Small workshops, stage crews and fitters lift parts of up to 90 kg many times a day, alone. With a common hoist one hand holds the control and the other steadies the load, so loads swing and fingers get caught. They need a portable electric chain hoist with one-hand control: the hand that steers the load also commands direction and speed. When it lets go, or the power fails, the load must stop and stay. The hoist must stop by itself at both ends of travel and have an emergency stop within reach.

It hangs from trolleys that end in a ring of 16 mm bar, plugs into an earthed 230 V, 50 Hz socket (CEE 7/7), and is carried between jobs by one person.

The maker builds small lifting gear. It can pay for only a few large tools, and assembles by hand at benches.

| Need | Target or limit |
|---|---|
| Heaviest load, with its sling | 100 kg |
| Lift | at least 4.5 m |
| Speed with full load | at least 16 m/min, stepless from a creep |
| Height between hook seats, load raised | at most 1,000 mm |
| Longest horizontal side of the body, without flexible cables | at most 330 mm |
| Mass with chain | at most 18 kg |
| Hand force on the control | at most 20 N |
| Strength of all that carries the load | four times the heaviest load |
| Duty | half of the time, in air of 0 to 40 °C |
| Enclosure of the electrics | IP54 |
| Volume | 4,000 a year |
| Cost to make | aim of 450 euros |

The designer's answer:

**What the load asks**

1. The hoist is rated at the heaviest load: 100 kg, or 981 N. For strength I use 4 kN, just above four times the rating. I choose 18 m/min, or 0.3 m/s: 981 × 0.3 = 294 W at the hook, which a socket supplies easily.

**A hand in the load line**

2. The control sits between chain and hook, where the hand steers anyway. A push-button pendant takes a second hand. A twist sleeve would turn the handle on its chain instead of giving a signal. So the grip slides 8 mm up or down, in the direction of the lift.

3. The load bypasses grip and plastic box through a 14 mm rod of 42CrMo4. Its weakest section is the M14 × 1.5 thread where a 4 mm pin crosses it, about 68 mm²: 4,000 / 68 = 59 N/mm².

4. Two preloaded springs stop on a land in the guide tube, so neither can push the grip past neutral. Each has a rate of about 1.15 N/mm and is preloaded by 5 mm. The hand needs 6 N to leave neutral and 1.15 × 13 = 15 N at the end. Two Hall sensors read a magnet on the slider, so they can be compared.

5. A coiled cable round the chain carries the signals: 35.5 turns of 31.5 mm radius hold 7.0 m, long enough for 5 m of lift. That stretches the coil about eighteenfold, so how well it draws back is to be tested. At half that radius it needs 71 turns at a pitch of 7.9 mm. That adds 280 mm to a hook distance of 903 mm and breaks the 1,000 mm limit.

**A short body over one plumb line**

6. Both hooks and the load fall share one line. In line with each other, motor and brake (131 mm), gears (66) and chain wheel (63), with electronics and covers at the ends (29 and 64), reach about 353 mm. I fold the train instead: the motor lies parallel to the wheel, 75 mm in front of it. The body is 280 mm long, 301 with the guard on its left cover, and 317 over guard and mains gland.

7. The chain is EN 818-7, 4 × 12. A five-pocket wheel moves 120 mm a turn, so it runs at 150 rpm with 981 × 0.120 / 2π = 18.7 N m. Six pockets would need 22.5 N m and a ratio of 24.

8. A brushless motor at 3,000 rpm gives stepless speed from single-phase mains through a rectifier and inverter. Three spur stages give 60/14 × 38/18 × 42/19 = 20. At 92% efficiency the motor needs 1.02 N m and has 1.43. A worm drive at 60% would need 1.56. Two spur stages would need about 85 teeth of module 1.5 on the wheel's axis, which reach 89 mm below the body's middle; its underside lies at 74.

**Holding and stopping**

9. The brake sits on the motor shaft, where it needs a twentieth of the wheel's torque. Six springs press with 262 N on two faces of 22 mm mean radius: 2 × 262 × 0.022 × 0.35 = 4.0 N m. At the hook that is 4.0 × 20 / 0.0191 = 4.2 kN. A coil releases it; loss of power closes it. Three spacers, 0.3 mm longer than disc and armature together, set the gap without an adjuster.

10. A sprung stop on either run of the chain tips one lever onto that direction's switch. The switch acts without the main controller, and the other direction stays free.

11. In lowering, the load drives the motor. A 200 ohm resistor takes that energy, an estimated 240 W for 17 s. It has its own heat sink at the left end; the inverter's is at the right. A guard keeps hands off the left cover, which this heat passes through.

**How each family is made**

- Housing: gravity die-cast A356, since its lugs carry the load. Two slides core the rooms at its ends, so their walls have draft along the shafts. Seats and joint faces are then machined.
- End covers: die-cast A380 with 2 mm walls. One casting serves both ends and only one is drilled for the mains gland, so one large tool makes 8,000 a year. Gear case and motor cover are die-cast too.
- Heat sinks: one extrusion, sawn and milled, for both ends.
- Gears and pinion shafts: 16MnCr5, turned, hobbed, case-hardened and ground.
- Hooks and hook block: drop-forged 42CrMo4, with draft from the parting. Both hooks are the same piece.
- Chain guide: investment-cast halves, with the chain's ways cast in.
- Chain stops and brake hub: pressed and sintered.
- Plates, lever and guard: laser-cut steel sheet, bent where needed. The guard's band is rolled to the body's crown, and welded with its end plate and four posts. Small repeated pieces such as latches are stamped.
- Control box and lid: moulded ABS. The grip is turned from acetal, since its ridges are too thick to mould.
- Gaskets, board pad and front panel: cut on steel-rule dies.

**Bought**

Chain, bearings, seals, circlips, keys, screws, magnets, power module, braking resistor, thermostat, switches, display, glands, coiled cable and cord set.

**Order of assembly**

1. Fit the rotor's front bearing and seal, shrink the wound stator into the warm housing, then add rotor, motor cover and brake.
2. Close the guide round chain wheel and stripper, slide it up into its pocket, and push the wheel shaft through.
3. Mesh the gears on the bench and slide them in by hand as a set. Fit the third gear's circlip, then dowels, gasket and gear case.
4. Add limit switches, mounting plate with lever, coil plate and bag holder.
5. Build the handle on its load rod.
6. Thread the chain, add stops and bag, pin the handle to the last link, and connect the coiled cable.
7. Build each heat sink and its electrics into its cover, wire them, and close the ends. The guard slips over the left cover, and its four long screws hold both.
8. Bolt on the top hook. Test earth, insulation, limits and brake.

**Check against the brief**

| Target | Verdict |
|---|---|
| 100 kg | met by calculation: the motor needs 1.02 N m and has 1.43 |
| Lift 4.5 m | not met as drawn: the drive is laid out for 5 m, but the load chain's 320 links give about 3.6 m. For 5 m it needs some 120 more, and the bag must be shown to hold them |
| 16 m/min, stepless | 18 m/min if the motor holds 3,000 rpm; its voltage at that speed and full load is still to be worked out. Creep to be tested |
| Hook seats 1,000 mm | met: 903 mm |
| Body 330 mm | met: 317 mm over the gland and the left cover's guard |
| 18 kg | met by calculation: 16.3 kg; to be weighed |
| Hand force 20 N | to be tested: the springs alone take 15 N at either end, and friction adds to that |
| Four times the load | to be proof-tested. At 4 kN: chain 159 N/mm², hook shank at its pin hole 87, wheel shaft at its keyway 240, third gear's key 410. The hook's bow, gear teeth and housing still need their sums |
| Half-time duty, 40 °C | to be tested |
| IP54 | to be tested |
| 16 mm ring, CEE 7/7 socket | met: the hook's bow is 27 mm wide inside; the plug is standard |
| Stop on release, power loss, emergency stop and at both ends | switches, relays and brake are provided; the controllers' programs aren't part of the design yet. All to be tested |
| 4,000 a year | not shown: the tools are chosen for it, but the bench hours must be worked out |
| 450 euros | not costed; shared covers, sinks and hooks serve it. Parts, tools and labour must be priced before release |

Weak spots, of which the snag load and the hot cover stay open:

- There is no slip clutch. The controller is to refuse overloads, but a hook that snags at full speed takes an estimated 3 to 5 kN from the rotor's momentum. At 5 kN the third gear's key sees about 510 N/mm², which may bruise a stock key. That key stands between the load and the brake, so it is made of quenched and tempered 42CrMo4, which yields at about 900 N/mm². Teeth, bearings and housing have yet to be checked at 5 kN; if they don't hold, the drive needs a slip clutch.
- After long lowering work the left cover may reach 75 to 90 °C, an estimate to be tested. A guard of slotted steel sheet keeps hands off the metal: its slots are 4 mm wide, and its rim laps 12 mm over the housing with a gap of 6 mm. The cover must cool before the guard comes off. A thermostat cuts out at 120 °C. The guard also slows the air, so the cover may run hotter than I estimate. Before release it needs a heat run with the guard in place, which must also show how warm the guard itself gets.
- With no brake adjuster, the disc is replaced when the gap reaches 0.5 mm.
- The chain runs in the open, so it needs regular oil.

design.py (build123d, millimetres) builds the pieces and their assembly, and ends with product, the parts list, where each made piece names the folder of its shop programs. Its other words: bodies: what moves as one, the first standing still; joins: how the copies of a body hold; joints: a tree, each at 0 in the pose drawn; after: joints that move first; stops: copies that meet at the end of a range; couples: gears, screws, belts and cables; followers: pushed along until they touch; springs: their two ends; cables: drawn only; order: each copy with the way it comes from, and how far; show: about six seconds of the product at work; stands: false if it is held, hung or bolted down; mounted: what a wall, door or bench holds; along: threaded on before the wire is fixed; carries: the load of its use; yearly: how many are made in a year; spec: the ratings, loads, sizes and flows of such a product; drives: what moves each axis; tools: tool points with their payload; harnesses: wires and cables with their ends, holds and runs, cut to length; fills: oil, gas, sand, potting or vacuum in a vessel, not drawn. Part 1 of 5:

FILE: design.py
"""Electric chain hoist, 100 kg, 5 m, 0 to 18 m/min, with a one-hand sliding grip."""
from functools import cache
from math import acos, atan2, copysign, cos, degrees, exp, hypot, pi, radians, sin, sqrt, tan

from build123d import *


def polar(radius, angle, centre=(0, 0)):
    return (centre[0] + radius * cos(radians(angle)), centre[1] + radius * sin(radians(angle)))


def heading(a, b):
    return degrees(atan2(b[1] - a[1], b[0] - a[0]))


def apart(a, b):
    return hypot(b[0] - a[0], b[1] - a[1])


# Ratings
LOAD_KG, LIFT, LIFT_SPEED, MOTOR_NM = 100, 5000, 300, 1.43

# Fits and small features
TIGHT, BEARING_K5, BEARING_H7, SLIP = 0.03, 0.008, 0.012, 0.02  # press fit, a bearing's seats on its shaft and in its casting, hub that slides on
LEAD_IN, CENTRE_D, DRILL_POINT = 0.5, 3.35, 140
PITCHES, CLEAR = {3: 0.5, 4: 0.7, 5: 0.8}, {3: 3.4, 4: 4.5, 5: 5.5}  # coarse threads and their clearance holes
SPONGE, SPONGE_GAP, RUBBER_WASHER, WASHER_GAP = 1.5, 1, 1.2, 1  # sponge gaskets and rubber washers: free, and as squeezed
LOCK_WASHERS, BONDED_SEALS = {4: (4.3, 8, 0.5), 5: (5.3, 9, 0.6)}, {3: (3.1, 5.7, 1), 4: (4.1, 7.2, 1), 5: (5.1, 9, 1)}  # inside, outside, thickness
STOCK, HOUSING_STOCK, CAST_R, ROOM_R = 0.5, 1.3, 1.5, 2  # castings: machining stock, radius at floors and in upright corners

# Body. Its pieces have their origin on the load chain at the body's middle height; pairs are (y, z).
BODY_Z = 770
LEFT_X, RIGHT_X = -88, 42
BODY_SECTION, BODY_CORNER = (100, 63, 105.5, 73.5), 4  # corner y and z, crown y and z
WALL, RIB, CORE_DRAFT, BOSS_DRAFT, CORE_STEP = 3.5, 3, 1.3, 3, 0.15  # a core steps out at each of its levels
BULKHEAD, BOSS_X, HUMP_X, RIB_X, CAP_X = (-21, -16.5), -35, 20, 34, 38  # faces of the bulkhead and of what stands on it
SCREW_BOSS, POST_D, SCREW_RIB = 11, 10, (11, -58)
PAD_Z, PAD_HALF, PAD_Y = -74, 37, (-32, 60)
CORNER_SCREWS = [(y, z) for y in (-93.5, 93.5) for z in (-56, 56)]
LUG_X, LUG_R, LUG_FOOT, LUG_SILL, LUG_BLENDS = (10, 21), 10, 46.5, 77, (1, 1.8)
BOLT_Y, BOLT_Z, BOLT_HOLE, NUT_GAP = 35, 86, 8.2, 1
WIRE_WINDOWS, WINDOW_D = [(78, 14), (82, -14)], 16  # for the leads at mains potential, and for those at 12 V
POST_Z, LUG_T, TIE_BRIDGE = 36, 0.8, (10, 5)
EARTH_POSTS, TIE_POSTS = [(58, POST_Z), (81, POST_Z)], [(BOLT_Y, POST_Z), (64, -30)]
BACK_GLAND, GLAND_M, GLAND_PITCH, GLAND_SEAT = (20, 104, 0), 16, 1.5, 24  # x, y, z

# End covers, from their joint face
COVER_FLANGE, COVER_SHOULDER, COVER_LENGTH, COVER_WALL, PIN_DRAFT = 15, 65.5, 75, 2, 7
COVER_ROWS = [(COVER_FLANGE, (95, 60.5, 101, 71.5)), (COVER_SHOULDER, (91.5, 57.5, 96.5, 66.5)), (COVER_LENGTH, (86, 46, 88, 52))]
NOTCH_Y, NOTCH_Z, LEDGE_SLOPE = (84.2, 82.8), (49.5, 45), 24
GROOVE_HALF, GROOVE_Z, FLANGE_BLEND, COVER_BLENDS = 8, (66, 57), 0.8, (0.9, 1)  # blends outside and inside
WINDOW, WINDOW_DEPTH = (71, 37, 71, 41), 4
GLAND_Y, GLAND_X, GLAND_BAY = 89.5, 63, (75.4, 15.5)  # the bay takes a socket 28 across
GLAND_BOSS = 22
SCREW_SEAT, COVER_BOSS = 9.5, 13
COVER_FOOT, SINK_LAND, BAY_FLOOR, GLAND_CORE = 8.5, (16, 6.8, 30), 6.5, 13.2  # a land's length, width and z
GATE_LAND = ((SPONGE_GAP, 5), (-9, 9), (-73.55, -72.5))  # x, y and z of the flat where the gate is trimmed
FIN_PITCH, FIN_T, FIN_COUNT, FIN_TIP, FIN_GAP = 13.6, 3, 11, 73, 1
FINS = [FIN_PITCH * (k - FIN_COUNT // 2) for k in range(FIN_COUNT)]
BUMPERS, BUMPER_D = [(k * FIN_PITCH, z) for k in (-4, 4) for z in (-22.5, 22.5)], 11.5
SINK_SCREWS = [(k * FIN_PITCH, z) for k in (-1.5, 1.5) for z in (-34, 34)]
SINK_SIZE, SINK_BASE, SINK_PAD, SINK_GAP = (145, 90), 5, 1.5, 1.2  # its gasket: free, and as squeezed
WINDOW_FLOOR = COVER_LENGTH - WINDOW_DEPTH - COVER_WALL
SINK_X = (WINDOW_FLOOR - SINK_GAP - SINK_BASE, WINDOW_FLOOR - SINK_GAP)
BUMPER_POST, POST_POCKET, BUMPER_THREAD = 6, (7, 2), 6  # behind each bumper a tapped post stands in a pocket of the sink, and holds the sink's ends to the gasket
POST_X, COUNTERSINK, FLAT_HEAD = SINK_X[1] - POST_POCKET[1], 6.9, 2.24  # an ISO 10642 head, so many diameters across, lies just under the sink's face
SINK_EARTHS = [(4.5 * FIN_PITCH, -10), (2.5 * FIN_PITCH, -32)]  # right, left
GUARD_T, GUARD_GAP, GUARD_LAP, GUARD_X, GUARD_R = 1, 6, 12, 89.5, 11  # round the left cover: sheet, gap to the body, reach over the housing, inner face of the end plate, corner radius
GUARD_SECTION = tuple(size + GUARD_GAP + GUARD_T for size in BODY_SECTION)
GUARD_POST, GUARD_SLOT, GUARD_SLOTS = (5.3, 8.5), (48, 4), [10 * k for k in range(-8, 9)]  # a post's bore and outside; a slot's length and width; y of the slots

# Electrics
BOARD_T, BOARD_SIZE, BOARD_GAP = 1.6, (146, 108), 8
BOARD_SCREWS = [(k * FIN_PITCH, z) for k in (-4.5, 4.5) for z in (-37, 37)]
BOARD_SPACER, BOARD_PAD = (3.2, 6, BOARD_GAP), 0.5
MODULE_Y, MODULE_SIZE, MODULE_T = -2.5 * FIN_PITCH, (22, 44.4), 5.4  # package SDIP-25L
MODULE_PITCH, MODULE_SLOT_Y = 39.3, -0.85  # its mounting slots lie toward the signal pins
MODULE_ROWS, MODULE_FIRST_PINS = 25.2, (20.85, 20.6)
MODULE_PITCHES = ([2.35, 3.6, 2.35, 2.35, 3.6, 2.35, 3.6, 2.35, 2.35, 3.6, 2.35, 3.6, 2.35, 2.35, 2.35], [4.7, 4.7, 4.7, 6.5, 6.5, 4.7, 4.7, 4.7])  # signal and power pins
MODULE_PINS = [[first - sum(pitches[:k]) for k in range(len(pitches) + 1)] for first, pitches in zip(MODULE_FIRST_PINS, MODULE_PITCHES)]
MODULE_SCREWS = [(MODULE_Y + MODULE_SLOT_Y, s * MODULE_PITCH / 2) for s in (-1, 1)]
RESISTOR, RESISTOR_FOOT, RESISTOR_HOLES = (97.7, 27.3, 24.1), (47.5, 3.7), (58, 37)  # size HS150: its body's length, width and height
RESISTOR_Y, RESISTOR_CORE, RESISTOR_SPAN = FIN_PITCH / 2, (19, 11.8), 121  # the core's diameter and height, and the length over the lugs
RESISTOR_SCREWS = [(RESISTOR_Y + s * RESISTOR_HOLES[0] / 2, t * RESISTOR_HOLES[1] / 2) for s in (-1, 1) for t in (-1, 1)]
THERMOSTAT_AT, THERMOSTAT, THERMOSTAT_STUD = (-FIN_PITCH / 2, 35), (17, 16), (4, 4.5)  # across flats and height; thread and length

# Load chain, EN 818-7 4 x 12, and its wheel
WIRE, PITCH, LINK_W, POCKETS = 4, 12, 13.2, 5
LINK_L = PITCH + 2 * WIRE
PITCH_R = hypot(PITCH / sin(pi / 2 / POCKETS), WIRE / cos(pi / 2 / POCKETS)) / 2
FLAT_R, UPRIGHT_R = (sqrt(PITCH_R ** 2 - (span / 2) ** 2) for span in (PITCH + WIRE, PITCH - WIRE))
CHAIN_PER_DEGREE = 2 * POCKETS * PITCH / 360
WHEEL = (UPRIGHT_R, -24)
WHEEL_D, WHEEL_HALF, HUB_HALF, LINK_BED_R = 45, 11, 15, 2
LINK_PLAY, FLANK_RELIEF = 0.4, 0.5  # round a link in its pocket; how far a flank's centre lies inside the next flat link's pivot
FLANK_CENTRE = polar(PITCH_R - FLANK_RELIEF, 360 / POCKETS - degrees(acos(FLAT_R / PITCH_R)))
FLANK_SWING, FLANK_R = PITCH - WIRE + (LINK_W - WIRE) / 2, LINK_W / 2 + LINK_PLAY  # the arc on which a link's round end swings out, and the hollow that takes it
SLACK_ANGLE = 90 / POCKETS
POCKET_R, POCKET_Y, POCKET_HALF, GUIDE_HALF, GUIDE_T = 32, (-14, 74), 16.5, 15, 14.8  # the pocket at its mouth and crown, and a half of the guide
GUIDE_SCREWS, FIXING_SCREWS = [(15, -65), (32, -65)], [(18, -54), (40, -49)]  # from half to half, and from the housing into the right half
LAND_X, LAND_Y, LAND_TOP, LAND_R = 17.5, (7, 48), -44, 6  # where the guide bears on the pocket's milled wall
STRIPPER_T, WAY_R, GUIDE_PLAY = 4, 0.8, 0.8
NOSE_D, NOSE_Z, FLARE = 24, -83.5, (12, 12.5, 19)  # the load fall's fairlead; length of the slack run's lead-in, and its slots at the mouth
HEAD_LINKS, FALL_LINKS, STOP_LINK = 6, 33, 10  # counted down from the wheel
STOP_SIZE, STOP_SCREW = (30, 9, 24), 11
BUFFER = (24, 2.5, 32, 32, 3.5)  # outside, wire, fitted and free length, coils; it rides free on the chain, and takes the 17 in which the brake stops the full load

# Gear train, 20 to 1: module, pinion teeth, wheel teeth, profile shift of the pinion
STAGES = [(1, 14, 60, 0.3), (1.5, 18, 38, 0), (1.5, 19, 42, 0)]
CENTRES = [m * (a + b) / 2 for m, a, b, _ in STAGES]
RATIOS = [b / a for _, a, b, _ in STAGES]
BACKLASH, EFFICIENCY = 0.05, 0.92  # each tooth is thinned by this share of its module
MOTOR = (-56, 0)
SECOND = polar(CENTRES[0], 35, MOTOR)
THIRD = polar(CENTRES[1], heading(SECOND, WHEEL) + degrees(acos((CENTRES[1] ** 2 + apart(SECOND, WHEEL) ** 2 - CENTRES[2] ** 2) / (2 * CENTRES[1] * apart(SECOND, WHEEL)))), SECOND)
PINION_X = [(-69, -57), (-83.5, -68), (-57, -37)]
GEAR_X = [(-68, -58), (-83, -69), (-56, -38)]
GEAR_ROOM = [(MOTOR, 26), (WHEEL, 36), (THIRD, 33), (SECOND, 34)]
RIM_X, RIM_W, CASE_GASKET, CASE_FLANGE, CASE_END, CASE_WALL = -47, 4.5, 0.5, 6, -85, 3
CASE_X, SPOT_FACE, END_FLOAT = RIM_X - 0.8 * CASE_GASKET, 16, 0.3  # the gasket is squeezed by a fifth
CASE_SCREWS = [polar(35, 180, MOTOR), polar(43, 130, SECOND), polar(42, 40, THIRD), polar(45, -30, WHEEL), (-35, -48.5)]
CASE_DOWELS = [polar(34, 225, MOTOR), polar(44, 10, WHEEL)]
BEARINGS = {"6203": (17, 40, 12, 24.4), "6202": (15, 35, 11, 21.4), "6201": (12, 32, 10, 18.4), "6000": (10, 26, 8, 15.1)}  # ISO 15: bore, outside, width; inner ring
SEAL_SUNK, SEAL_LIP = 0.4, 1.2
ROTOR_BEARING_X, SECOND_BEARING_X, THIRD_BEARING_X, WHEEL_BEARING_X = (-43, 43), (-93, -47), (-95, -32), (-33, 19)  # left faces
ROTOR_SEAL, WHEEL_SEAL, SEAL_GRIP = (24, 40, 7), (25, 37, 5), 0.15  # DIN 3760 AS: shaft, bore, width; how far lip and rim press
ROTOR_NECK_X, WHEEL_NECK_X, ROTOR_SEAL_X, WHEEL_SEAL_X = -21, -37, -21.5, -15.8  # mouths of the two 6203 seats, backs of their seals
KEYS = {"first": (5, 12, 14, -58), "second": (5, 12, 16, -77), "third": (5, 16, 17, -45), "wheel": (5, 22, 16, 0), "brake": (4, 8, 12, 59.5)}  # DIN 6885: width, length, shaft, x
KEYWAY_R, KEY_CHAMFER = 0.5, 0.4
RINGS = {22: (21, 26, 1.2), 17: (16.2, 21, 1), 15: (14.3, 19, 1), 12: (11.5, 15.5, 1), 40: (35, 42.5, 1.75)}  # DIN 471 and 472: inside, outside, thickness
JOURNALS = {size: sizes[0] + BEARING_K5 for size, sizes in BEARINGS.items()}
BORES = {size: sizes[1] + BEARING_H7 for size, sizes in BEARINGS.items()}  # outer rings slide in, so that no fitting force passes through the balls
WHEEL_SPACER, BEARING_CAP = (16.1, 20, WHEEL_BEARING_X[1] - HUB_HALF), (BEARINGS["6202"][1], 4)
DOWEL_D, DOWEL_L, DOWEL_SUNK = 5, 20, 7.5  # the dowels meet the gear case before its bearings do
FLOATING_BORE = BEARINGS["6202"][1] + SLIP  # the rotor's rear bearing slides under its wave washer
GEAR_HUB, THIRD_HUB = (26, 8), (30, 24)  # diameter and length; diameters at root and nose

# Brushless motor, 12 slots and 8 poles, 3000 rpm
STATOR_D, STATOR_BORE, STACK_X = 85, 48, (-17, 28)
STACK = STACK_X[1] - STACK_X[0]
STATOR_SHRINK, STATOR_PIN, STATOR_KEY = 0.09, (4, 12), (-43.4, 0)  # a spring pin in the joint holds the stator when the housing is hot
WAVE_WASHER, WAVE_GAP = (29.5, 34.5, 0.4, 1.8), 1.5  # inside, outside, strip, height
SLOTS, TOOTH_W, SHOE_W, SLOT_FLOOR, SLOT_R, COIL_R = 12, 6.5, 10, 36.75, 0.5, (26.5, 35.5)
LINER_T, LINER_LIP, LINER_CUFF, NEEDLE_LANE = 0.25, 1.2, 2.5, 2  # the lane between two coils passes a winding needle of 1.5
SPOKE_H, INNER_FLANGE, OUTER_FLANGE = 3, (1.5, 6), (37.3, 38.4, 8)  # end insulator: thickness and height; radii and height
SHOE_R, SLOT_HALF = COIL_R[0] - LINER_T, 180 / SLOTS
COIL_BUILD = [r * tan(radians(SLOT_HALF)) - NEEDLE_LANE / 2 / cos(radians(SLOT_HALF)) - TOOTH_W / 2 - LINER_T for r in COIL_R]
COIL_TURNS, COIL_WIRE = 72, 0.5  # 41% copper; four coils in series to a phase of 3.2 ohm, in star
POLES, ROTOR_D, MAGNET_T, ROTOR_BORE = 8, 41, 3, 20
MOTOR_END_X, MOTOR_TUBE_D, SPIGOT = -31, 92, (84.96, 3)
MOTOR_SCREWS, MOTOR_COVER_T = [polar(49, a) for a in (0, 120, 240)], 4
SENSOR_RING_D, SENSOR_RING_X, HALL_SCREWS = 48, (34, 38), [polar(30, a) for a in (-45, 45)]
HALL_BOARD, HALL_BOARD_Y, HALL_R = (22, 50), 21.5, 22.6
HALL_SLOT, GROMMET_LIP, HALL_TIE = (22, 7), (1.3, 1), (0, -30)  # a lip's width and thickness
HALL_LEADS, PHASE_LEADS, PHASE_SLOT, SLOT_DRAFT = (28, 0), (0, 32), (13, 7), 5
PHASES = {"U": (2, 28.5, "black"), "V": (3, 31.3, "brown"), "W": (4, 34, "grey")}  # first tooth, radius of the jumpers to every third tooth, colour
JUMPER_X, TAIL_ANGLE = -28, 3

# Spring-applied brake, 4 N m
BRAKE_X, BRAKE_D, BRAKE_CIRCLE = 57.5, 72, 30
PLATE_T, DISC_T, ARMATURE_T, AIR_GAP, POT_T = 1.8, 6, 4.8, 0.3, 17.5  # disc, armature and spacers are machined, and give the gap within 0.06
DISC_X = BRAKE_X + PLATE_T
ARMATURE_X = DISC_X + DISC_T
POT_X = ARMATURE_X + ARMATURE_T + AIR_GAP
BRAKE_SCREWS = [polar(BRAKE_CIRCLE, a) for a in (60, 180, 300)]
BRAKE_SPRINGS, SPRING_POCKET = [polar(BRAKE_CIRCLE + 0.5, 30 + 60 * k) for k in range(6)], 12
BRAKE_SPRING = (6, 1, SPRING_POCKET + AIR_GAP, 15.6, 6)  # outside, wire, fitted and free length, coils
BRAKE_HUB_X, BRAKE_HUB, LINING, ARMATURE_BORE = (54, 64.5), 20, (18, 26), 20
BRAKE_COIL, BOBBIN_WALL, BRAKE_LEADS = (34, 51, 13.5), 0.8, (120, 7)  # the groove's diameters and depth; angle and height of the leads
BOBBIN_ENDS = (0.3, BRAKE_COIL[2] - 0.2)  # below the pole face, and on a bed of resin

# Under the body
SHEET = 2
PLATE_HALF, PLATE_FRONT, PLATE_BACK, PLATE_LOW = 44, -40, 32, -88
PLATE_SCREWS = [(x, y) for x in (-28, 28) for y in (-22, 52)]  # x, y
SKIRT_SCREWS = [(-15, -82.5), (26.5, -82.5)]
EAR_Z, EAR_R = -91.5, 8.5
LEVER_PIVOT, LEVER_Z, LEVER_ARM, LEVER_SWING = (18, -82.5), -92, 15, 7
LEVER_WING, LEVER_NOSE, LEVER_EYE = (31.5, 18.5), 14, 20  # half sizes of the cross arm; reach past each fall, and the hole for it
SWITCH_X, SWITCH_M, SWITCH_NOSE, SWITCH_TRAVEL = 26.5, 10, 12, 3  # the switch opens at 1, and the lever stops at 1.8
CENTRING_X, FORK_HALF, SADDLE_HALF, CLIP_X = -27, 15.3, 18, 18.4
SWITCH_WASHER = (SWITCH_M, 13.5, RUBBER_WASHER)
ROCKER_Y = [LEVER_PIVOT[0] + s * LEVER_ARM for s in (-1, 1)]
FORK, FORK_W, LEVER_SADDLE = (FORK_HALF, PAD_Z - SHEET, LEVER_PIVOT[1] - 4), 10, (SADDLE_HALF, LEVER_Z + SHEET, LEVER_PIVOT[1] + 5)  # half span, back, tips
PIVOT_HOLE, CENTRING_SPRING = 4.1, (8, 1.2, PAD_Z - LEVER_Z - SHEET, 19, 6)  # a switch opens at 21 N on the load fall, or 10 N on the slack
BAG_HALF, BAG_Y, BAG_TOP, BAG_LOW, CLOTH = 40, (39, 126), -88, -244, 1
BAG_R, BAG_SEAM = 9, 10
RIM_H, RIM_T, RIM_GAP = 12, 1.5, 44
HOLDER_SCREWS = [(-28, 84), (28, 84)]  # x, y
BAG_SCREWS = [(y, BAG_TOP - RIM_H / 2) for y in (80, 108)]

# Hooks. Sections run from neck to tip: inner edge, outer edge, diameter of the bead; x toward the tip, z from the crown.
HOOK_R, HOOK_SEAT, HOOK_SHOULDER, SHANK_D, SHANK_L, NUT_H = 38, 27.5, 93.5, 12, 20, 12
FORGE_DRAFT, FORGE_STOCK = 6, 1.2
HOOK_NECK, HOOK_BEAD, HOOK_CREASE, HOOK_FLANK = (4, -10.5), 15, 58, 0.68  # the neck's edges; the flank leaves the bead at that angle, and thins to that share of it
HOOK_BOW = [((-11.5, 41.5), 176), ((-11.5, 35), 200), ((-8.5, 30), 224), ((-3, HOOK_SEAT), 250), ((3.5, HOOK_SEAT), 276), ((10, 29.5), 302)]  # inner edge, angle on the outer arc
HOOK_ROWS = [*[((HOOK_NECK[0], z - lower), (HOOK_NECK[1], z), 14) for z, lower in ((HOOK_SHOULDER + 2 * FORGE_STOCK, 0), (88.5, 2), (81.5, 4.5))],
             ((3.5, 69), (-12.5, 76.5), 14), ((0, 61.5), (-20, 69.5), 14.5), ((-4.5, 55.5), (-28, 62), HOOK_BEAD), ((-9, 48.5), (-34.5, 52.5), HOOK_BEAD),
             *[(inner, polar(HOOK_R, angle, (0, HOOK_R)), HOOK_BEAD) for inner, angle in HOOK_BOW],
             ((15.5, 34), (32, 19), 14), ((20.5, 40.5), (37.5, 32.5), 12.5), ((25, 47.5), (38.5, 45), 10.5), ((30, 54), (40.5, 52), 8.5), ((34, 58.5), (42, 56), 7),
             ((36, 60.3), (41.8, 58.6), 5.2), ((38.2, 61), (40.2, 60.4), 1.8)]
HOOK_LUG, LUG_THICKNESS = [((9, 88.5), 4.5), ((0, 88.5), 4), ((1, 68), 2.8)], 5  # the lug's outline goes on from the latch's pivot round these circles
LATCH_PIVOT, LATCH_HOLE, LATCH_LENGTH, LATCH_ANGLE, LATCH_SWING = (9.5, 81.5), 3.1, 36, 14.4, 52.5
LATCH_HALF, LATCH_T, LATCH_BACK, LATCH_EAR, LATCH_HEEL, LATCH_FLANGE = 5.3, 1.2, 6.3, 5.5, 2.8, 5
LATCH_WIRE, LATCH_COIL_R, LATCH_COIL_Y, LATCH_LOOP_R = 0.6, 3.5, (3, 4.7), 1  # the spring's middle line
LATCH_LEGS = [Vector(LATCH_BACK - 0.53, LATCH_COIL_Y[1], -16), Vector(-9.2, LATCH_COIL_Y[0], -13.4)]  # its tip on the latch, and its loop on the hook
LATCH_SLEEVE = (LATCH_HOLE, 5.5, 2.5)  # under each coil of the spring
LATCH_GRIP = 2 * (LATCH_HALF + LATCH_T) + 0.4  # the rivet is set with end play, so that the latch swings freely
HOOK_TURNS = (209, 31)
BLOCK_Z, BLOCK_CEILING, BLOCK_PLAN, BLOCK_BOSS, BLOCK_EYE = (79.5, 94), 7.5, (34, 36), (15, 3), (23.5, 19.2)  # boss and eye: diameter and length
SHANK_PITCH, NUT_D, NUT_SLOT = 1.75, (23, 18), (3, 2)
NUT_PIN, NUT_PIN_D, SHANK_HOLE = 3, 3, 3.1  # the pin is tight in the nut and a close fit in the shank

# Handle, heights above the lower hook's crown
HANDLE_TURN = 5
HOLDER_Z, HOLDER_H, HOLDER_D, HOLDER_FLOOR = 94, 35, 52, 3.5
HOLDER_BAND, CAP_LINE = (11.5, 16), (3, 1.2, 0.25)  # edges of the raised band; height, width and depth of the cap's fine groove
CAP_THREAD, CAP_FLANGE, CAP_SPIGOT, CAP_PIN_Z, CAP_TURN, FINE_PITCH = (42, 11), 8, 10, 133, 30, 1.5
REST_Z, LOCK_SCREW_Z = HOLDER_Z + HOLDER_H + CAP_FLANGE, HOLDER_H - 6.5
REST_H, REST_WIDEST, REST_CORE, TUBE_D, TUBE_BORE, TUBE_TOP = 56.5, 4.5, 50, 37, 32, 273
GRIP_Z, GRIP_H, GRIP_D, GRIP_WAIST, GRIP_STROKE, GRIP_PIN_Z = 204, 58, 48, 42.5, 8, 232
SLIDER_D, SLIDER_H, REST_BORE = 29.6, 18, 35.6  # a step on the tube holds the hand rest down
TUBE_LAND, SPRING_SEAT = 30, (14.4, 31.7, 1)  # each spring's seat stops on a land in the tube, as high as the slider
GRIP_SPRING = (17.8, 1.3, 24, 29, 5.5)  # 5.9 N to leave neutral either way, and 15 N at full stroke
SPRING_ENDS = [GRIP_PIN_Z + s * (SLIDER_H / 2 + SPRING_SEAT[2] + GRIP_SPRING[2]) for s in (-1, 1)]
SPRING_SPACER, TUBE_PIN, TUBE_PIN_Z = (15, 20, SPRING_ENDS[0] - REST_Z - CAP_SPIGOT), (3, 8), TUBE_TOP - 3
GRIP_PIN, GRIP_THREAD, GRIP_PIN_SLOT, STEM_THREAD = (5, 7.8), (4, 7.3), (1, 1.2), (3, 8)
MAGNET_SLEEVE, SLEEVE_PLAY = (4.1, 5, 16), 0.8  # in lowering, the sleeve dips into the box's floor with this play all round
ROD_D, ROD_Z, ROD_THREAD, ROD_NECK, ROD_HEAD, CHAIN_PIN = 14, 119, 32, 18, 22, 5
CHAIN_PIN_Z = BODY_Z + WHEEL[1] - (FALL_LINKS - 0.5) * PITCH + CHAIN_PIN / 2
ROD_SEAL, ROD_SEAL_Z = (18, 2.5), 344.5  # O-ring in the lid, ISO 3601
STEM_Y, STEM_L, STEM_HOLE = -12, 53, 4.5
BOX_SCREWS = [polar(12.3, a) for a in (-30, 90, 210)]  # x, y
BOX_Z, BOX_H, BOX_FOOT, BOX_FLARE, BOX_R, BOX_WALL = 277, 60, (96, 68), 5, 10, 2.5
BOX_TOP, BOX_LEAN = [size + 2 * BOX_FLARE for size in BOX_FOOT], degrees(atan2(BOX_FLARE, BOX_H))
FRONT_Y, FRONT_W, PANEL, PANEL_Z, DIGIT, DIGIT_Z, PANE_T = -39.3, 84, (77, 54, 0.8), 31, (10, 16), 29.5, 1.5
SEGMENT, SEGMENT_PITCH = (0.9, 0.5), 5
BAY_W, BAY_DEPTH, BOX_GLAND_Z = 25, 4, 33
STOP_BUTTON, STOP_STROKE, PANEL_HOLE = (-21, 30), 4, 16.5  # x, z
LID, LID_RIM, LID_H, LID_FLAT = (110, 82, 11), 5.5, 12, (70, 52, 20)  # outlines are width, depth and corner radius
LID_GROOVE, LID_SEAL, LID_LIP_H, LID_SLEEVE = 1.8, 2.5, 2, 20  # depth of the groove, free height of the seal; how far lip and screw sleeves reach down
LID_SCREWS, SLEEVE_D, POST_HOLE = [(x, y) for x in (-37.5, 37.5) for y in (-23, 23)], (6, 8.6), (2.2, 11.5)
HANDLE_BOARD, HANDLE_BOARD_Y, HANDLE_BOARD_Z = (60, 52), -25, 30.5
BOARD_SLOT_Z, BOARD_RIB_X, BOARD_NOTCH = 12, 28, 2.5
GRIP_MAGNET, MAGNET_Z = (4, 20), GRIP_PIN_Z + SLIDER_H / 2 + STEM_L
DISPLAY = (12.6, 18.6, 9)

# Cables
CABLE_D, SPIRAL_R, SPIRAL_TURNS, SPIRAL_PITCH, SPIRAL_Z = 7.5, 31.5, 35.5, 7.9, (364, 661)
HANGER_T, HANGER_W, HANGER_BAR, HANGER_REACH, HANGER_RISE = 1, 11, 20, 13, 5
LOW_RING_R, TIE_Y = 34, 7.7
UPPER_RISE, RING_CORNER = [(22, 22.5, 663), (0, 32, 665), (-33, 29.5, 666.5)], (35.5, -32, 665.5)
UPPER_LOOP = [(52, 40, 678), (53, 62, 687), (50, 112, 701), (38, 150, 718), (25, 157, 744)]
LOWER_DROP, LOW_RING = [(-22, 23, 362), (3, 33, 359)], [(3, -36.5, 357.5)]
LOWER_LOOP = [(-26, 34.5, 354), (0.5, 46.5, 354.5), (32, 40, 358), (58.5, 20, 361), (82, 3.5, 354.5), (92.5, 1, 333), (83.5, 5, 313.5)]
GLAND_L, GLAND_THREAD, GLAND_FLATS, GLAND_SQUEEZE, GLAND_WASHER = 28, 8, 20, 0.8, (GLAND_M, 20, RUBBER_WASHER)
GLAND_SEAL, GLAND_MOUTH = (10, 19.5), 10.8  # where the seal grips, and the bore of the dome
CORD_D = 7
CORD_WAY = [(143.5, 88.5, 764.5), (154.5, 85, 747.5), (160, 87.5, 717.5), (160, 87, 683), (160, 85, 650), (162, 86, 628), (172, 91, 597), (184.5, 98, 571),
            (206.5, 104, 561.5), (221.5, 123, 563), (216, 144, 567.5), (206, 149.5, 572), (179, 138.5, 585), (171, 107, 609), (162, 96, 631), (141, 101.5, 671),
            (127, 103, 710.5), (133.5, 82, 726), (143, 58.5, 707.5), (145, 67, 671), (155, 90, 628), (171, 101, 594), (179, 105, 562), (174, 102, 511),
            (166, 98, 471), (160, 93, 432)]
HANK_AT, HANK_LEAN, HANK, TWIST_D = (160, 91, 629), (13, -19, 0), [(-4.9, -1.1), (2, -5.1), (2.2, 5.3)], 1.6

# Mains plug, CEE 7/7: origin in its face, pins along +z, the cord leaves toward +y
PLUG_AT, PLUG_TURN, PLUG_DIP = (147.5, 73.5, 356), -31, 13
PLUG_D, PLUG_H, PLUG_FLATS, PLUG_RIB, PLUG_PIN, PIN_PITCH, EARTH_Y = 36.5, 19, 31.5, 4, (4.8, 19), 19, -10
PLUG_NECK, PLUG_CAP = [(-17, -21.5), (-7, -34), (27.5, -34), (30, -22.5), (15, -21)], (21, 29, 7.5)  # y, z; width, length and y of the finger plate
BOOT_ROOT, BOOT_W, BOOT_L, BOOT_LEAN, BOOT_PITCH = (27.5, -28), 12.5, 24.5, 11, 4.2

CUT, CLIP = Mode.SUBTRACT, Mode.INTERSECT


# Features that many pieces share

def axial(centre=(0, 0), x=0):
    """A plane across the shafts, whose normal is +x."""
    return Plane((x, *centre), x_dir=(0, 1, 0), z_dir=(1, 0, 0))


def upright(centre=(0, 0), z=0):
    return Plane((*centre, z))


def turned(profile, at=Plane.XY, mode=Mode.ADD):
    """Revolves (radius, height) corners about the normal of one plane or several. A pair of points is an arc through the first; a third number rounds that corner."""
    with BuildSketch() as half:
        with BuildLine():
            here = profile[0][:2]
            for step in [*profile[1:], profile[0]]:
                if isinstance(step[0], tuple):
                    ThreePointArc(here, *step[:2])
                    here = step[1]
                else:
                    Line(here, step[:2])
                    here = step[:2]
        make_face()
        for corner in profile:
            if len(corner) > 2:
                fillet(half.vertices().sort_by_distance(corner[1] if isinstance(corner[0], tuple) else corner[:2])[0], corner[2])
    solid = revolve(Plane.XZ * half.sketch, Axis.Z, mode=Mode.PRIVATE).solid()
    add([solid.moved(plane.location) for plane in (at if isinstance(at, list) else [at])], mode=mode)


def boss(d, start, end, at=Plane.XY, draft=0, mode=Mode.ADD):
    """A round of diameter d at start, which widens toward end by the draft."""
    turned([(0, start), (d / 2, start), (d / 2 + abs(end - start) * tan(radians(draft)), end), (0, end)], at, mode)


def bore(d, start, end, at=Plane.XY, draft=0):
    boss(d, start, end, at, draft, CUT)


def seat(d, start, end, at=Plane.XY, lead=LEAD_IN):
    """A bore with a lead-in at its start."""
    turned([(0, start), (d / 2 + lead, start), (d / 2, start + copysign(lead, end - start)), (d / 2, end), (0, end)], at, CUT)


def drilled(d, start, end, at=Plane.XY):
    """A blind hole that ends in the drill's point."""
    turned([(0, start), (d / 2, start), (d / 2, end), (0, end + copysign(d / 2 / tan(radians(DRILL_POINT / 2)), end - start))], at, CUT)


def tapped(d, start, end, at=Plane.XY):
    """A blind thread, drilled three pitches deeper."""
    core, into = (d - PITCHES[d]) / 2, copysign(1, end - start)
    floor = end + into * 3 * PITCHES[d]
    turned([(0, start), (d / 2, start), (d / 2, end), (core, end), (core, floor), (0, floor + into * core / tan(radians(DRILL_POINT / 2)))], at, CUT)


def prism(outline, start, end, at=Plane.XY, mode=Mode.ADD):
    extrude(at.offset(start) * outline, end - start, dir=at.z_dir, mode=mode)


def drafted(outline, start, end, angle, at=Plane.XY, mode=Mode.ADD, edge=0):
    """Prisms that widen toward end by the angle, with their edge at start rounded."""
    foot, forms = Plane(at.offset(start).origin, z_dir=at.z_dir * copysign(1, end - start)), []
    for face in outline.faces():
        with BuildPart() as form:
            prism(face, start, end, at)
            if angle:
                draft(form.faces().filter_by(at, reverse=True), foot, -angle)
            if edge:
                fillet(form.edges().group_by(Axis(foot.origin, foot.z_dir))[0], edge)
        forms.append(form.part)
    add(forms, mode=mode)


def lofted(rows, at=Plane.XY, mode=Mode.ADD, ruled=True):
    loft([(at.offset(height) * outline).face() for height, outline in rows], ruled=ruled, mode=mode)


def block(x, y, z, mode=Mode.ADD):
    add(Solid.make_box(abs(x[1] - x[0]), abs(y[1] - y[0]), abs(z[1] - z[0]), Plane((min(x), min(y), min(z)))), mode=mode)


def stepped(start, steps, lead=LEAD_IN):
    """The profile of a shaft from (diameter, end) steps, with a lead-in at both ends."""
    corners = []
    for d, end in steps:
        corners += [(d / 2, start), (d / 2, end)]
        start = end
    (r0, z0), (r1, z1) = corners[0], corners[-1]
    return [(0, z0), (r0 - lead, z0), (r0, z0 + lead), *corners[1:-1], (r1, z1 - lead), (r1 - lead, z1), (0, z1)]


def centred(start, steps, ground):
    """The same between DIN 332 centres. Shoulders are chamfered and filleted, and a ground diameter ends in a DIN 509 E 0.6 x 0.3 undercut."""
    first, (last, end) = steps[0][0], steps[-1]
    depth = CENTRE_D / 2 / tan(radians(30))
    corners = [(0, start + depth), (CENTRE_D / 2, start), (first / 2 - LEAD_IN, start), (first / 2, start + LEAD_IN)]
    for (a, z), (b, _) in zip(steps, steps[1:]):
        low, high, s = min(a, b) / 2, max(a, b) / 2, 1 if b > a else -1
        edge = LEAD_IN if high - low > 1.2 else 0.3
        foot = [(low, z - 2.5 * s), (low - 0.3, z - 1.4 * s), (low - 0.3, z, 0.6)] if min(a, b) in ground else [(low, z, 0.6)]
        corners += ([*foot, (high - edge, z), (high, z + s * edge)] if high - low > 0.95 else [*foot[:2], (low - 0.3, z - 0.5 * s), (high, z + s)])[::s]
    return [*corners, (last / 2, end - LEAD_IN), (last / 2 - LEAD_IN, end), (CENTRE_D / 2, end), (0, end - depth)]


def ring_groove(size, face, side, at=Plane.XY):
    """The groove of a circlip that bears on a face from that side."""
    inside, outside, t = RINGS[size]
    far = face + side * (t + 0.1)
    turned([(inside / 2, face), (outside / 2, face), (outside / 2, far), (inside / 2, far)], at, CUT)


def rounded(w, h, r, centre=(0, 0)):
    with BuildSketch() as outline:
        with Locations(centre):
            RectangleRounded(w, h, r)
    return outline.sketch


def stadium(length, width, centre=(0, 0), angle=0):
    with BuildSketch() as outline:
        with Locations(centre):
            SlotOverall(length, width, rotation=angle)
    return outline.sketch


def disc(d, centre=(0, 0)):
    with BuildSketch() as outline:
        with Locations(centre):
            Circle(d / 2)
    return outline.sketch


def blended(shapes, radius):
    """Shapes that are drawn too large by a radius, joined with fillets of that radius."""
    with BuildSketch() as outline:
        add(shapes)
        offset(amount=-radius)
    return outline.sketch


def rolled(outline, islands, radius):
    """What a disc of that radius sweeps while its centre stays inside the outline and off the islands."""
    with BuildSketch() as swept:
        add(outline)
        add(islands, mode=CUT)
        offset(amount=radius)
    return swept.sketch


def figure(*corners):
    """A polygon; a third number rounds that corner."""
    with BuildSketch() as outline:
        with BuildLine():
            Polyline([c[:2] for c in corners], close=True)
        make_face()
        for c in corners:
            if len(c) > 2:
                fillet(outline.vertices().sort_by_distance(c[:2])[0], c[2])
    return outline.sketch


def barrel(section, less=0, corner=0):
    """Four crowned sides from corner y and z and crown y and z; less draws each side in by that much."""
    w, h, crown_w, crown_h = section
    with BuildSketch() as outline:
        with BuildLine():
            for s in (1, -1):
                ThreePointArc((s * w, s * h), (0, s * crown_h), (-s * w, s * h))
                if crown_w > w:
                    ThreePointArc((s * w, -s * h), (s * crown_w, 0), (s * w, s * h))
                else:
                    Line((s * w, -s * h), (s * w, s * h))
        make_face()
        if less:
            offset(amount=-less, kind=Kind.INTERSECTION)
        if corner:
            fillet(outline.vertices(), corner)
    return outline.sketch


def belted(circles, more=0):
    """The outline of a band round (centre, radius) circles, listed anticlockwise."""
    pairs = list(zip(circles, circles[1:] + circles[:1]))
    outward = [heading(a, b) - degrees(acos((ra - rb) / apart(a, b))) for (a, ra), (b, rb) in pairs]
    with BuildSketch() as outline:
        with BuildLine():
            for k, ((a, ra), (b, rb)) in enumerate(pairs):
                wrap = (outward[k] - outward[k - 1]) % 360
                ThreePointArc(*(polar(ra + more, outward[k] - wrap * part, a) for part in (1, 0.5, 0)))
                Line(polar(ra + more, outward[k], a), polar(rb + more, outward[k], b))
        make_face()
    return outline.sketch


def channel(half, back, tips, t=SHEET):
    """The section of a bent U, inside radius t: outer half width, outer face of its back, end of its legs."""
    inner = back + (t if tips > back else -t)
    return figure((-half, tips), (-half, back, 2 * t), (half, back, 2 * t), (half, tips), (half - t, tips), (half - t, inner, t), (t - half, inner, t), (t - half, tips))


def gear_sizes(stage, wheel):
    """Module, teeth and profile shift of a stage's pinion or wheel."""
    return STAGES[stage][0], STAGES[stage][1 + wheel], STAGES[stage][3] * (-1 if wheel else 1)


def tip_d(stage, wheel):
    m, count, shift = gear_sizes(stage, wheel)
    return m * (count + 2 + 2 * shift)


def cut_teeth(stage, wheel):
    """Cuts involute teeth of 20 degrees, one of them on +x."""
    m, count, shift = gear_sizes(stage, wheel)
    alpha, pitch_r = radians(20), m * count / 2
    base, over, root = pitch_r * cos(alpha), tip_d(stage, wheel) / 2 + 0.2 * m, pitch_r - m * (1.25 - shift)
    at_base = (m * (pi / 2 + 2 * shift * tan(alpha)) - BACKLASH * m) / 2 / pitch_r + tan(alpha) - alpha
    low = max(base, root + 0.3 * m)
    flank = [(r, 180 / count - degrees(at_base - tan(acos(base / r)) + acos(base / r))) for r in (low + (over - low) * (k / 4) ** 1.5 for k in range(5))]
    with BuildSketch() as gap:
        with BuildLine():
            floor = flank[0][1] - degrees(0.3 * m / root)
            for s in (-1, 1):
                side = Spline([polar(r, s * half) for r, half in flank])
                TangentArc(side @ 0, polar(root, s * floor), tangent=-(side % 0))
            ThreePointArc(*(polar(root, s * floor) for s in (-1, 0, 1)))
            ThreePointArc(*(polar(over, s * flank[-1][1]) for s in (-1, 0, 1)))
        make_face()
    with BuildSketch() as gaps:
        with PolarLocations(0, count, 180 / count):
            add(gap.sketch)
    prism(gaps.sketch, *(GEAR_X if wheel else PINION_X)[stage], mode=CUT)


def key_floor(name):
    width, _, shaft, _ = KEYS[name]
    return shaft / 2 - (width + 1) / 2


def key_slot(name):
    width, length, _, x = KEYS[name]
    return Plane.YZ.offset(key_floor(name)) * stadium(length, width, (0, x), 90)


def milled(floor, depth, corner):
    """The room that a bull-nosed cutter leaves, from a pocket's floor along +x."""
    with BuildPart() as room:
        extrude(floor, depth, dir=(1, 0, 0))
        fillet(room.edges().group_by(Axis.X)[0], corner)
    return room.part


def key_seat(name):
    add(milled(key_slot(name), KEYS[name][0], KEYWAY_R), mode=CUT)


def keyway(name):
    """The section of a hub's keyway, from the axis out."""
    half, top = KEYS[name][0] / 2, key_floor(name) + KEYS[name][0] + 0.3
    return figure((0, -half), (top, -half, KEYWAY_R), (top, half, KEYWAY_R), (0, half))


def keyed_bore(name, start, end):
    r = KEYS[name][2] / 2
    turned([(0, start), (r + LEAD_IN, start), (r, start + LEAD_IN), (r, end - LEAD_IN), (r + LEAD_IN, end), (0, end)], mode=CUT)
    prism(keyway(name), start, end, mode=CUT)


def bends(stations):
    """Two tangent arcs from each (point, direction) to the next."""
    edges = []
    for (a, out), (b, into) in zip(stations, stations[1:]):
        chord, turn = b - a, 2 * (1 - out.dot(into))
        ahead = chord.dot(out + into)
        leg = chord.dot(chord) / (ahead + sqrt(ahead ** 2 + turn * chord.dot(chord)))
        first = Edge.make_tangent_arc(a, out, (a + b + (out - into) * leg) / 2)
        edges += [first, Edge.make_tangent_arc(first @ 1, first % 1, b)]
    return edges


def cable(path, d):
    """Carries a round section along consecutive lines and arcs."""
    rim = Edge.make_circle(d / 2, Plane(path[0] @ 0, z_dir=path[0] % 0))
    skin = [Face(Wire([rim]))]
    for edge in path:
        if edge.geom_type == GeomType.LINE:
            skin.append(Face.extrude(rim, edge @ 1 - edge @ 0))
            rim = rim.translate(edge @ 1 - edge @ 0)
        else:
            axis, angle = Axis(edge.arc_center, (edge @ 0 - edge.arc_center).cross(edge % 0)), degrees(edge.length / edge.radius)
            skin.append(Face.revolve(rim, angle, axis))
            rim = rim.rotate(axis, angle)
    add(Solid(Shell([*skin, Face(Wire([rim]))])))


# Housing and covers

def chain_pocket(more=0):
    return belted([(WHEEL, POCKET_R), ((POCKET_Y[0] + 2, PAD_Z - 10), 2), ((POCKET_Y[1] + 2, PAD_Z - 10), 2)], more)


def pocket_core():
    """The room for the chain guide, cored from below."""
    top = WHEEL[1] + POCKET_R + 1
    with BuildPart() as core:
        prism(chain_pocket(), -POCKET_HALF - 1, POCKET_HALF + 1, axial())
        prism(figure((-POCKET_HALF, PAD_Z - 2), (POCKET_HALF, PAD_Z - 2), (GUIDE_HALF + 0.1, top), (-GUIDE_HALF - 0.1, top)), -100, 100, Plane.XZ, CLIP)
        fillet(core.edges().filter_by(Axis.X, reverse=True).filter_by_position(Axis.Z, PAD_Z, top), CAST_R)
    return core.part


def keep_off(floor, top):
    """How far the centre of a room's corner radius stands from the top edge of a drafted wall."""
    return ROOM_R + abs(top - floor) * tan(radians(CORE_DRAFT))


def cored_room(outline, floor, levels):
    """Cores a room along x, with draft and rounded corners. Each level is a height and the outlines of what rises from the floor to it."""
    for k, (start, (top, _)) in enumerate(zip([floor, *(top for top, _ in levels)], levels)):
        above = len(levels) - 1 - k
        section = rolled(outline, [shape for _, shapes in levels[k:] for shape in shapes], keep_off(floor, start) - above * CORE_STEP)
        drafted(section, start, top + bool(above) * copysign(2 * CAST_R, top - start), CORE_DRAFT, axial(), CUT, CAST_R)


def corner_blocks(d):
    return [rounded(20 + d, 20 + d, d / 2, (y + copysign(10, y), z + copysign(10, z))) for y, z in CORNER_SCREWS]


def screw_ribs(more):
    """Along the floor, over the screws of the mounting plate and bag holder."""
    w, top = SCREW_RIB
    return [rounded(w + 2 * more, 40 + 2 * more, 3 + more, (y, top - 20)) for y in {y for _, y in PLATE_SCREWS + HOLDER_SCREWS}]


def gear_rim_shapes(more):
    return [belted(GEAR_ROOM, RIM_W + more), *[disc(12 + 2 * more, at) for at in CASE_SCREWS + CASE_DOWELS]]


def core_gear_side():
    """The gear room inside its rim, and the room round it."""
    floor, rim_x, mouth = BULKHEAD[0], RIM_X - HOUSING_STOCK, LEFT_X - HOUSING_STOCK
    low, rim, wall = (keep_off(floor, top) for top in (BOSS_X, rim_x, mouth))
    dome = disc(STATOR_D + 2 * low, MOTOR)
    cored_room(barrel(BODY_SECTION, WALL + wall), floor, [
        (BOSS_X, [dome, *screw_ribs(low), *[disc(POST_D + 2 * low, at) for at in (EARTH_POSTS[1], (PLATE_SCREWS[1][1], SCREW_RIB[1] + 2))]]),
        (rim_x, [*gear_rim_shapes(rim), stadium(50, 24 + 2 * rim, (WHEEL[0], -66), 90), stadium(24, RIB + 2 * rim, (CASE_SCREWS[0][0] - 9, 0))]),
        (mouth, corner_blocks(SCREW_BOSS + 2 * wall))])
    cored_room(belted(GEAR_ROOM, -rim), floor, [
        (BOSS_X, [dome, disc(42 + 2 * low, THIRD), disc(51 + 2 * low, WHEEL)]),
        (rim_x, [disc(54 + 2 * rim, MOTOR), disc(35 + 2 * rim, SECOND)])])


def core_motor_side():
    """Round the motor tube and chain pocket, to which two ribs lead the load from the lugs."""
    floor, mouth = BULKHEAD[1], RIGHT_X + HOUSING_STOCK
    hump, rib, wall = (keep_off(floor, top) for top in (HUMP_X, RIB_X, mouth))
    ribs = [stadium(80, RIB + 2 * hump, at, angle) for at, angle in (((-BOLT_Y, POST_Z), 90), ((BOLT_Y, POST_Z), 90), ((BOLT_Y + 40, POST_Z), 0))]
    cored_room(barrel(BODY_SECTION, WALL + wall), floor, [
        (HUMP_X, [chain_pocket(WALL + hump), *ribs, *[disc(POST_D + 2 * hump, at) for at in EARTH_POSTS + TIE_POSTS]]),
        (RIB_X, [*screw_ribs(rib), rounded(20 + 2 * rib, GLAND_SEAT + 2 * rib, 1 + rib, (BACK_GLAND[1] - GLAND_THREAD + 10, 0))]),
        (mouth, [*corner_blocks(SCREW_BOSS + 2 * wall), disc(MOTOR_TUBE_D + 2 * wall, MOTOR), *[disc(SCREW_BOSS + 2 * wall, at) for at in MOTOR_BOSSES]])])


def cored_seat(size, mouth, floor, at, relief=1.5, stock=STOCK):
    """A bearing's seat as cast, with a relief behind it that clears the inner ring."""
    r, s, slope = BEARINGS[size][1] / 2 - stock, copysign(1, floor - mouth), tan(radians(BOSS_DRAFT))
    shoulder, end = floor - s * stock, floor + s * relief
    turned([(0, mouth), (r + 0.2, mouth), (r + 0.2 - abs(floor - mouth) * slope, shoulder, 0.5), (r - 1.5, shoulder), (r - 1.5 - (relief + stock) * slope, end, 0.9), (0, end)], at, CUT)


def lug():
    flank = [(LUG_FOOT, 70), (LUG_FOOT - 0.3, LUG_SILL + 1), (BOLT_Y + LUG_R - 0.7, BOLT_Z + LUG_R, 9), (BOLT_Y - LUG_R + 0.7, BOLT_Z + LUG_R, 9), (BOLT_Y - LUG_R - 3, LUG_SILL, 2)]
    inner, outer = LUG_X
    with BuildPart() as pair:
        prism(figure(*flank, *[(-c[0], *c[1:]) for c in flank[::-1]]), inner - 1, outer + 1, axial())
        prism(figure((inner - 0.3, 69), (outer + 0.4, 69), (outer - 0.4, BOLT_Z + LUG_R + 1), (inner + 0.5, BOLT_Z + LUG_R + 1)), -60, 60, Plane.XZ, CLIP)
        for side, radius in zip((0, -1), LUG_BLENDS):
            fillet(pair.faces().sort_by(Axis.X)[side].edges().sort_by(Axis.Z)[1:], radius)
    return pair.part

@cache
def housing_casting():
    """Gravity die casting, since its lugs carry the load: the halves part along z, and two slides core the rooms from the ends."""
    left, right, rim = LEFT_X - HOUSING_STOCK, RIGHT_X + HOUSING_STOCK, RIM_X - HOUSING_STOCK
    with BuildPart() as casting:
        prism(barrel(BODY_SECTION, corner=BODY_CORNER), left, right, axial())
        add([lug(), lug().mirror(Plane.YZ)])
        fillet([edge for edge in casting.edges(Select.NEW) if edge.center().Z < LUG_SILL - 1], CAST_R)
        # Pads for the mounting plate and bag holder
        pad = [rounded(w + 6, back - front + 6, 7, (0, (front + back) / 2)) for w, (front, back) in ((2 * PAD_HALF, PAD_Y), (2 * (POCKET_HALF + WALL), (0, HOLDER_SCREWS[0][1])))]
        bridge = stadium(apart(*HOLDER_SCREWS) + 12 + 6, 12 + 6, (0, HOLDER_SCREWS[0][1]))
        drafted(blended([*pad, bridge], 3), PAD_Z - HOUSING_STOCK, PAD_Z + 12, BOSS_DRAFT)
        fillet([edge for edge in casting.edges(Select.NEW) if abs(edge.tangent_at(0.5).Z) < 0.5], CAST_R)
        # Rooms, chain pocket and the boss of the wheel shaft's far bearing
        core_gear_side()
        core_motor_side()
        turned([(0, HUMP_X - 1), (23, HUMP_X - 1), (23, HUMP_X), (21.8, HUMP_X + 1.2), (21, CAP_X, 2), (0, CAP_X)], axial(WHEEL))
        add(pocket_core(), mode=CUT)
        bore(BEARING_CAP[0] - 2 * HOUSING_STOCK, CAP_X, GUIDE_HALF, axial(WHEEL), -CORE_DRAFT)
        bore(WINDOW_D, BULKHEAD[0], BULKHEAD[1], [axial(at) for at in WIRE_WINDOWS], BOSS_DRAFT)
        # Motor room and bearing seats
        r, step = STATOR_D / 2 - HOUSING_STOCK + 0.2, STACK_X[0] + HOUSING_STOCK
        turned([(0, right), (r, right), (r - 1, step, 0.7), (r - 1.8, step), (r - 2.3, MOTOR_END_X, CAST_R), (25, MOTOR_END_X, CAST_R), (24.5, ROTOR_NECK_X, 1), (0, ROTOR_NECK_X)], axial(MOTOR), CUT)
        turned([(0, BOSS_X + 1), (25.3, BOSS_X + 1), (25.3, BOSS_X), (24.2, BOSS_X, 1), (24, WHEEL_NECK_X, 0.5), (0, WHEEL_NECK_X)], axial(WHEEL))
        cored_seat("6203", ROTOR_NECK_X, ROTOR_BEARING_X[0], axial(MOTOR), ROTOR_BEARING_X[0] - rim + 1, HOUSING_STOCK)
        for size, mouth, floor, at, relief in HOUSING_SEATS:
            cored_seat(size, mouth - HOUSING_STOCK, floor, axial(at), relief, HOUSING_STOCK)
    return casting.part


MOTOR_BOSSES = [(MOTOR[0] + y, MOTOR[1] + z) for y, z in MOTOR_SCREWS]
HOUSING_SEATS = [(size, mouth, x + BEARINGS[size][2], at, relief) for size, mouth, x, at, relief in (
    ("6000", RIM_X, SECOND_BEARING_X[1], SECOND, 1.5), ("6201", BOSS_X, THIRD_BEARING_X[1], THIRD, 1.5), ("6203", WHEEL_NECK_X, WHEEL_BEARING_X[0], WHEEL, 7))]
BACK_FACE, BOLTS = Plane(BACK_GLAND, z_dir=(0, 1, 0)), [axial((y, BOLT_Z)) for y in (-BOLT_Y, BOLT_Y)]


def make_housing():
    """The casting, machined. Stator and rotor seats are bored from the right, all other seats from the left, and the guide's seat is milled from below."""
    with BuildPart() as housing:
        add(housing_casting())
        block((LEFT_X, RIGHT_X), (-110, 110), (PAD_Z, 100), CLIP)
        prism(rim_land(), RIM_X - HOUSING_STOCK, RIM_X, axial(), CUT)
        drilled(STATOR_PIN[0], RIGHT_X, STACK_X[1] - STATOR_PIN[1] - 1, axial((MOTOR[0] + STATOR_KEY[0], MOTOR[1])))
        seat(STATOR_D, RIGHT_X, STACK_X[0], axial(MOTOR))
        seat(BORES["6203"], ROTOR_NECK_X, ROTOR_BEARING_X[0], axial(MOTOR))
        ring_groove(40, MOTOR_END_X, 1, axial(MOTOR))
        for size, mouth, floor, at, _ in HOUSING_SEATS:
            seat(BORES[size], mouth, floor, axial(at))
        seat(BORES["6202"], CAP_X, GUIDE_HALF, axial(WHEEL))
        prism(guide_seat(), PAD_Z, LAND_TOP + 1, mode=CUT)
        bore(CLEAR[5], HUMP_X, GUIDE_HALF, [axial(at) for at in FIXING_SCREWS])
        bore(WHEEL_SEAL[1], HOUSING_SEATS[2][2], -GUIDE_HALF, axial(WHEEL))
        ring_groove(40, WHEEL_BEARING_X[0], -1, axial(WHEEL))
        tapped(5, LEFT_X, LEFT_X + 11, [axial(at) for at in CORNER_SCREWS])
        tapped(5, RIGHT_X, RIGHT_X - 14, [axial(at) for at in CORNER_SCREWS + MOTOR_BOSSES])
        tapped(5, RIM_X, RIM_X + 11, [axial(at) for at in CASE_SCREWS])
        drilled(DOWEL_D - TIGHT, RIM_X, RIM_X + DOWEL_SUNK + 0.5, [axial(at) for at in CASE_DOWELS])
        tapped(4, HUMP_X, HUMP_X - 9, [axial(at) for at in EARTH_POSTS + TIE_POSTS])
        tapped(4, BOSS_X, BOSS_X + 8, axial(EARTH_POSTS[1]))
        tapped(5, PAD_Z, PAD_Z + 9.5, [upright(at) for at in PLATE_SCREWS + HOLDER_SCREWS])
        bore(SWITCH_M, PAD_Z, PAD_Z + 8, [upright((SWITCH_X, y)) for y in ROCKER_Y])
        bore(BOLT_HOLE, -LUG_X[1] - 1, LUG_X[1] + 1, BOLTS)
        turned([(0, 2), (GLAND_SEAT / 2, 2), (GLAND_SEAT / 2, 0), (GLAND_M / 2, 0), (GLAND_M / 2, -GLAND_THREAD - 1), (0, -GLAND_THREAD - 1)], BACK_FACE, CUT)
    return housing.part


def guide_seat():
    """What is milled from the pocket's wall for the land of the chain guide."""
    return stadium(LAND_Y[1] - LAND_Y[0] + 2 * LAND_R + 4, 2 * LAND_R + 2, (LAND_X - LAND_R - 1, sum(LAND_Y) / 2), 90)


def rim_land():
    """What is faced for the gear case."""
    with BuildSketch() as land:
        add(belted(GEAR_ROOM, RIM_W + 1))
        with Locations(CASE_SCREWS + CASE_DOWELS):
            Circle(SPOT_FACE / 2)
    return land.sketch


def flange_room(less, more=0):
    """The room inside a cover's flange, between the four screw bosses, whose radius is larger by more."""
    return rolled(barrel(BODY_SECTION, less + 1), [disc(COVER_BOSS + 2 * more + 2, at) for at in CORNER_SCREWS], 1)
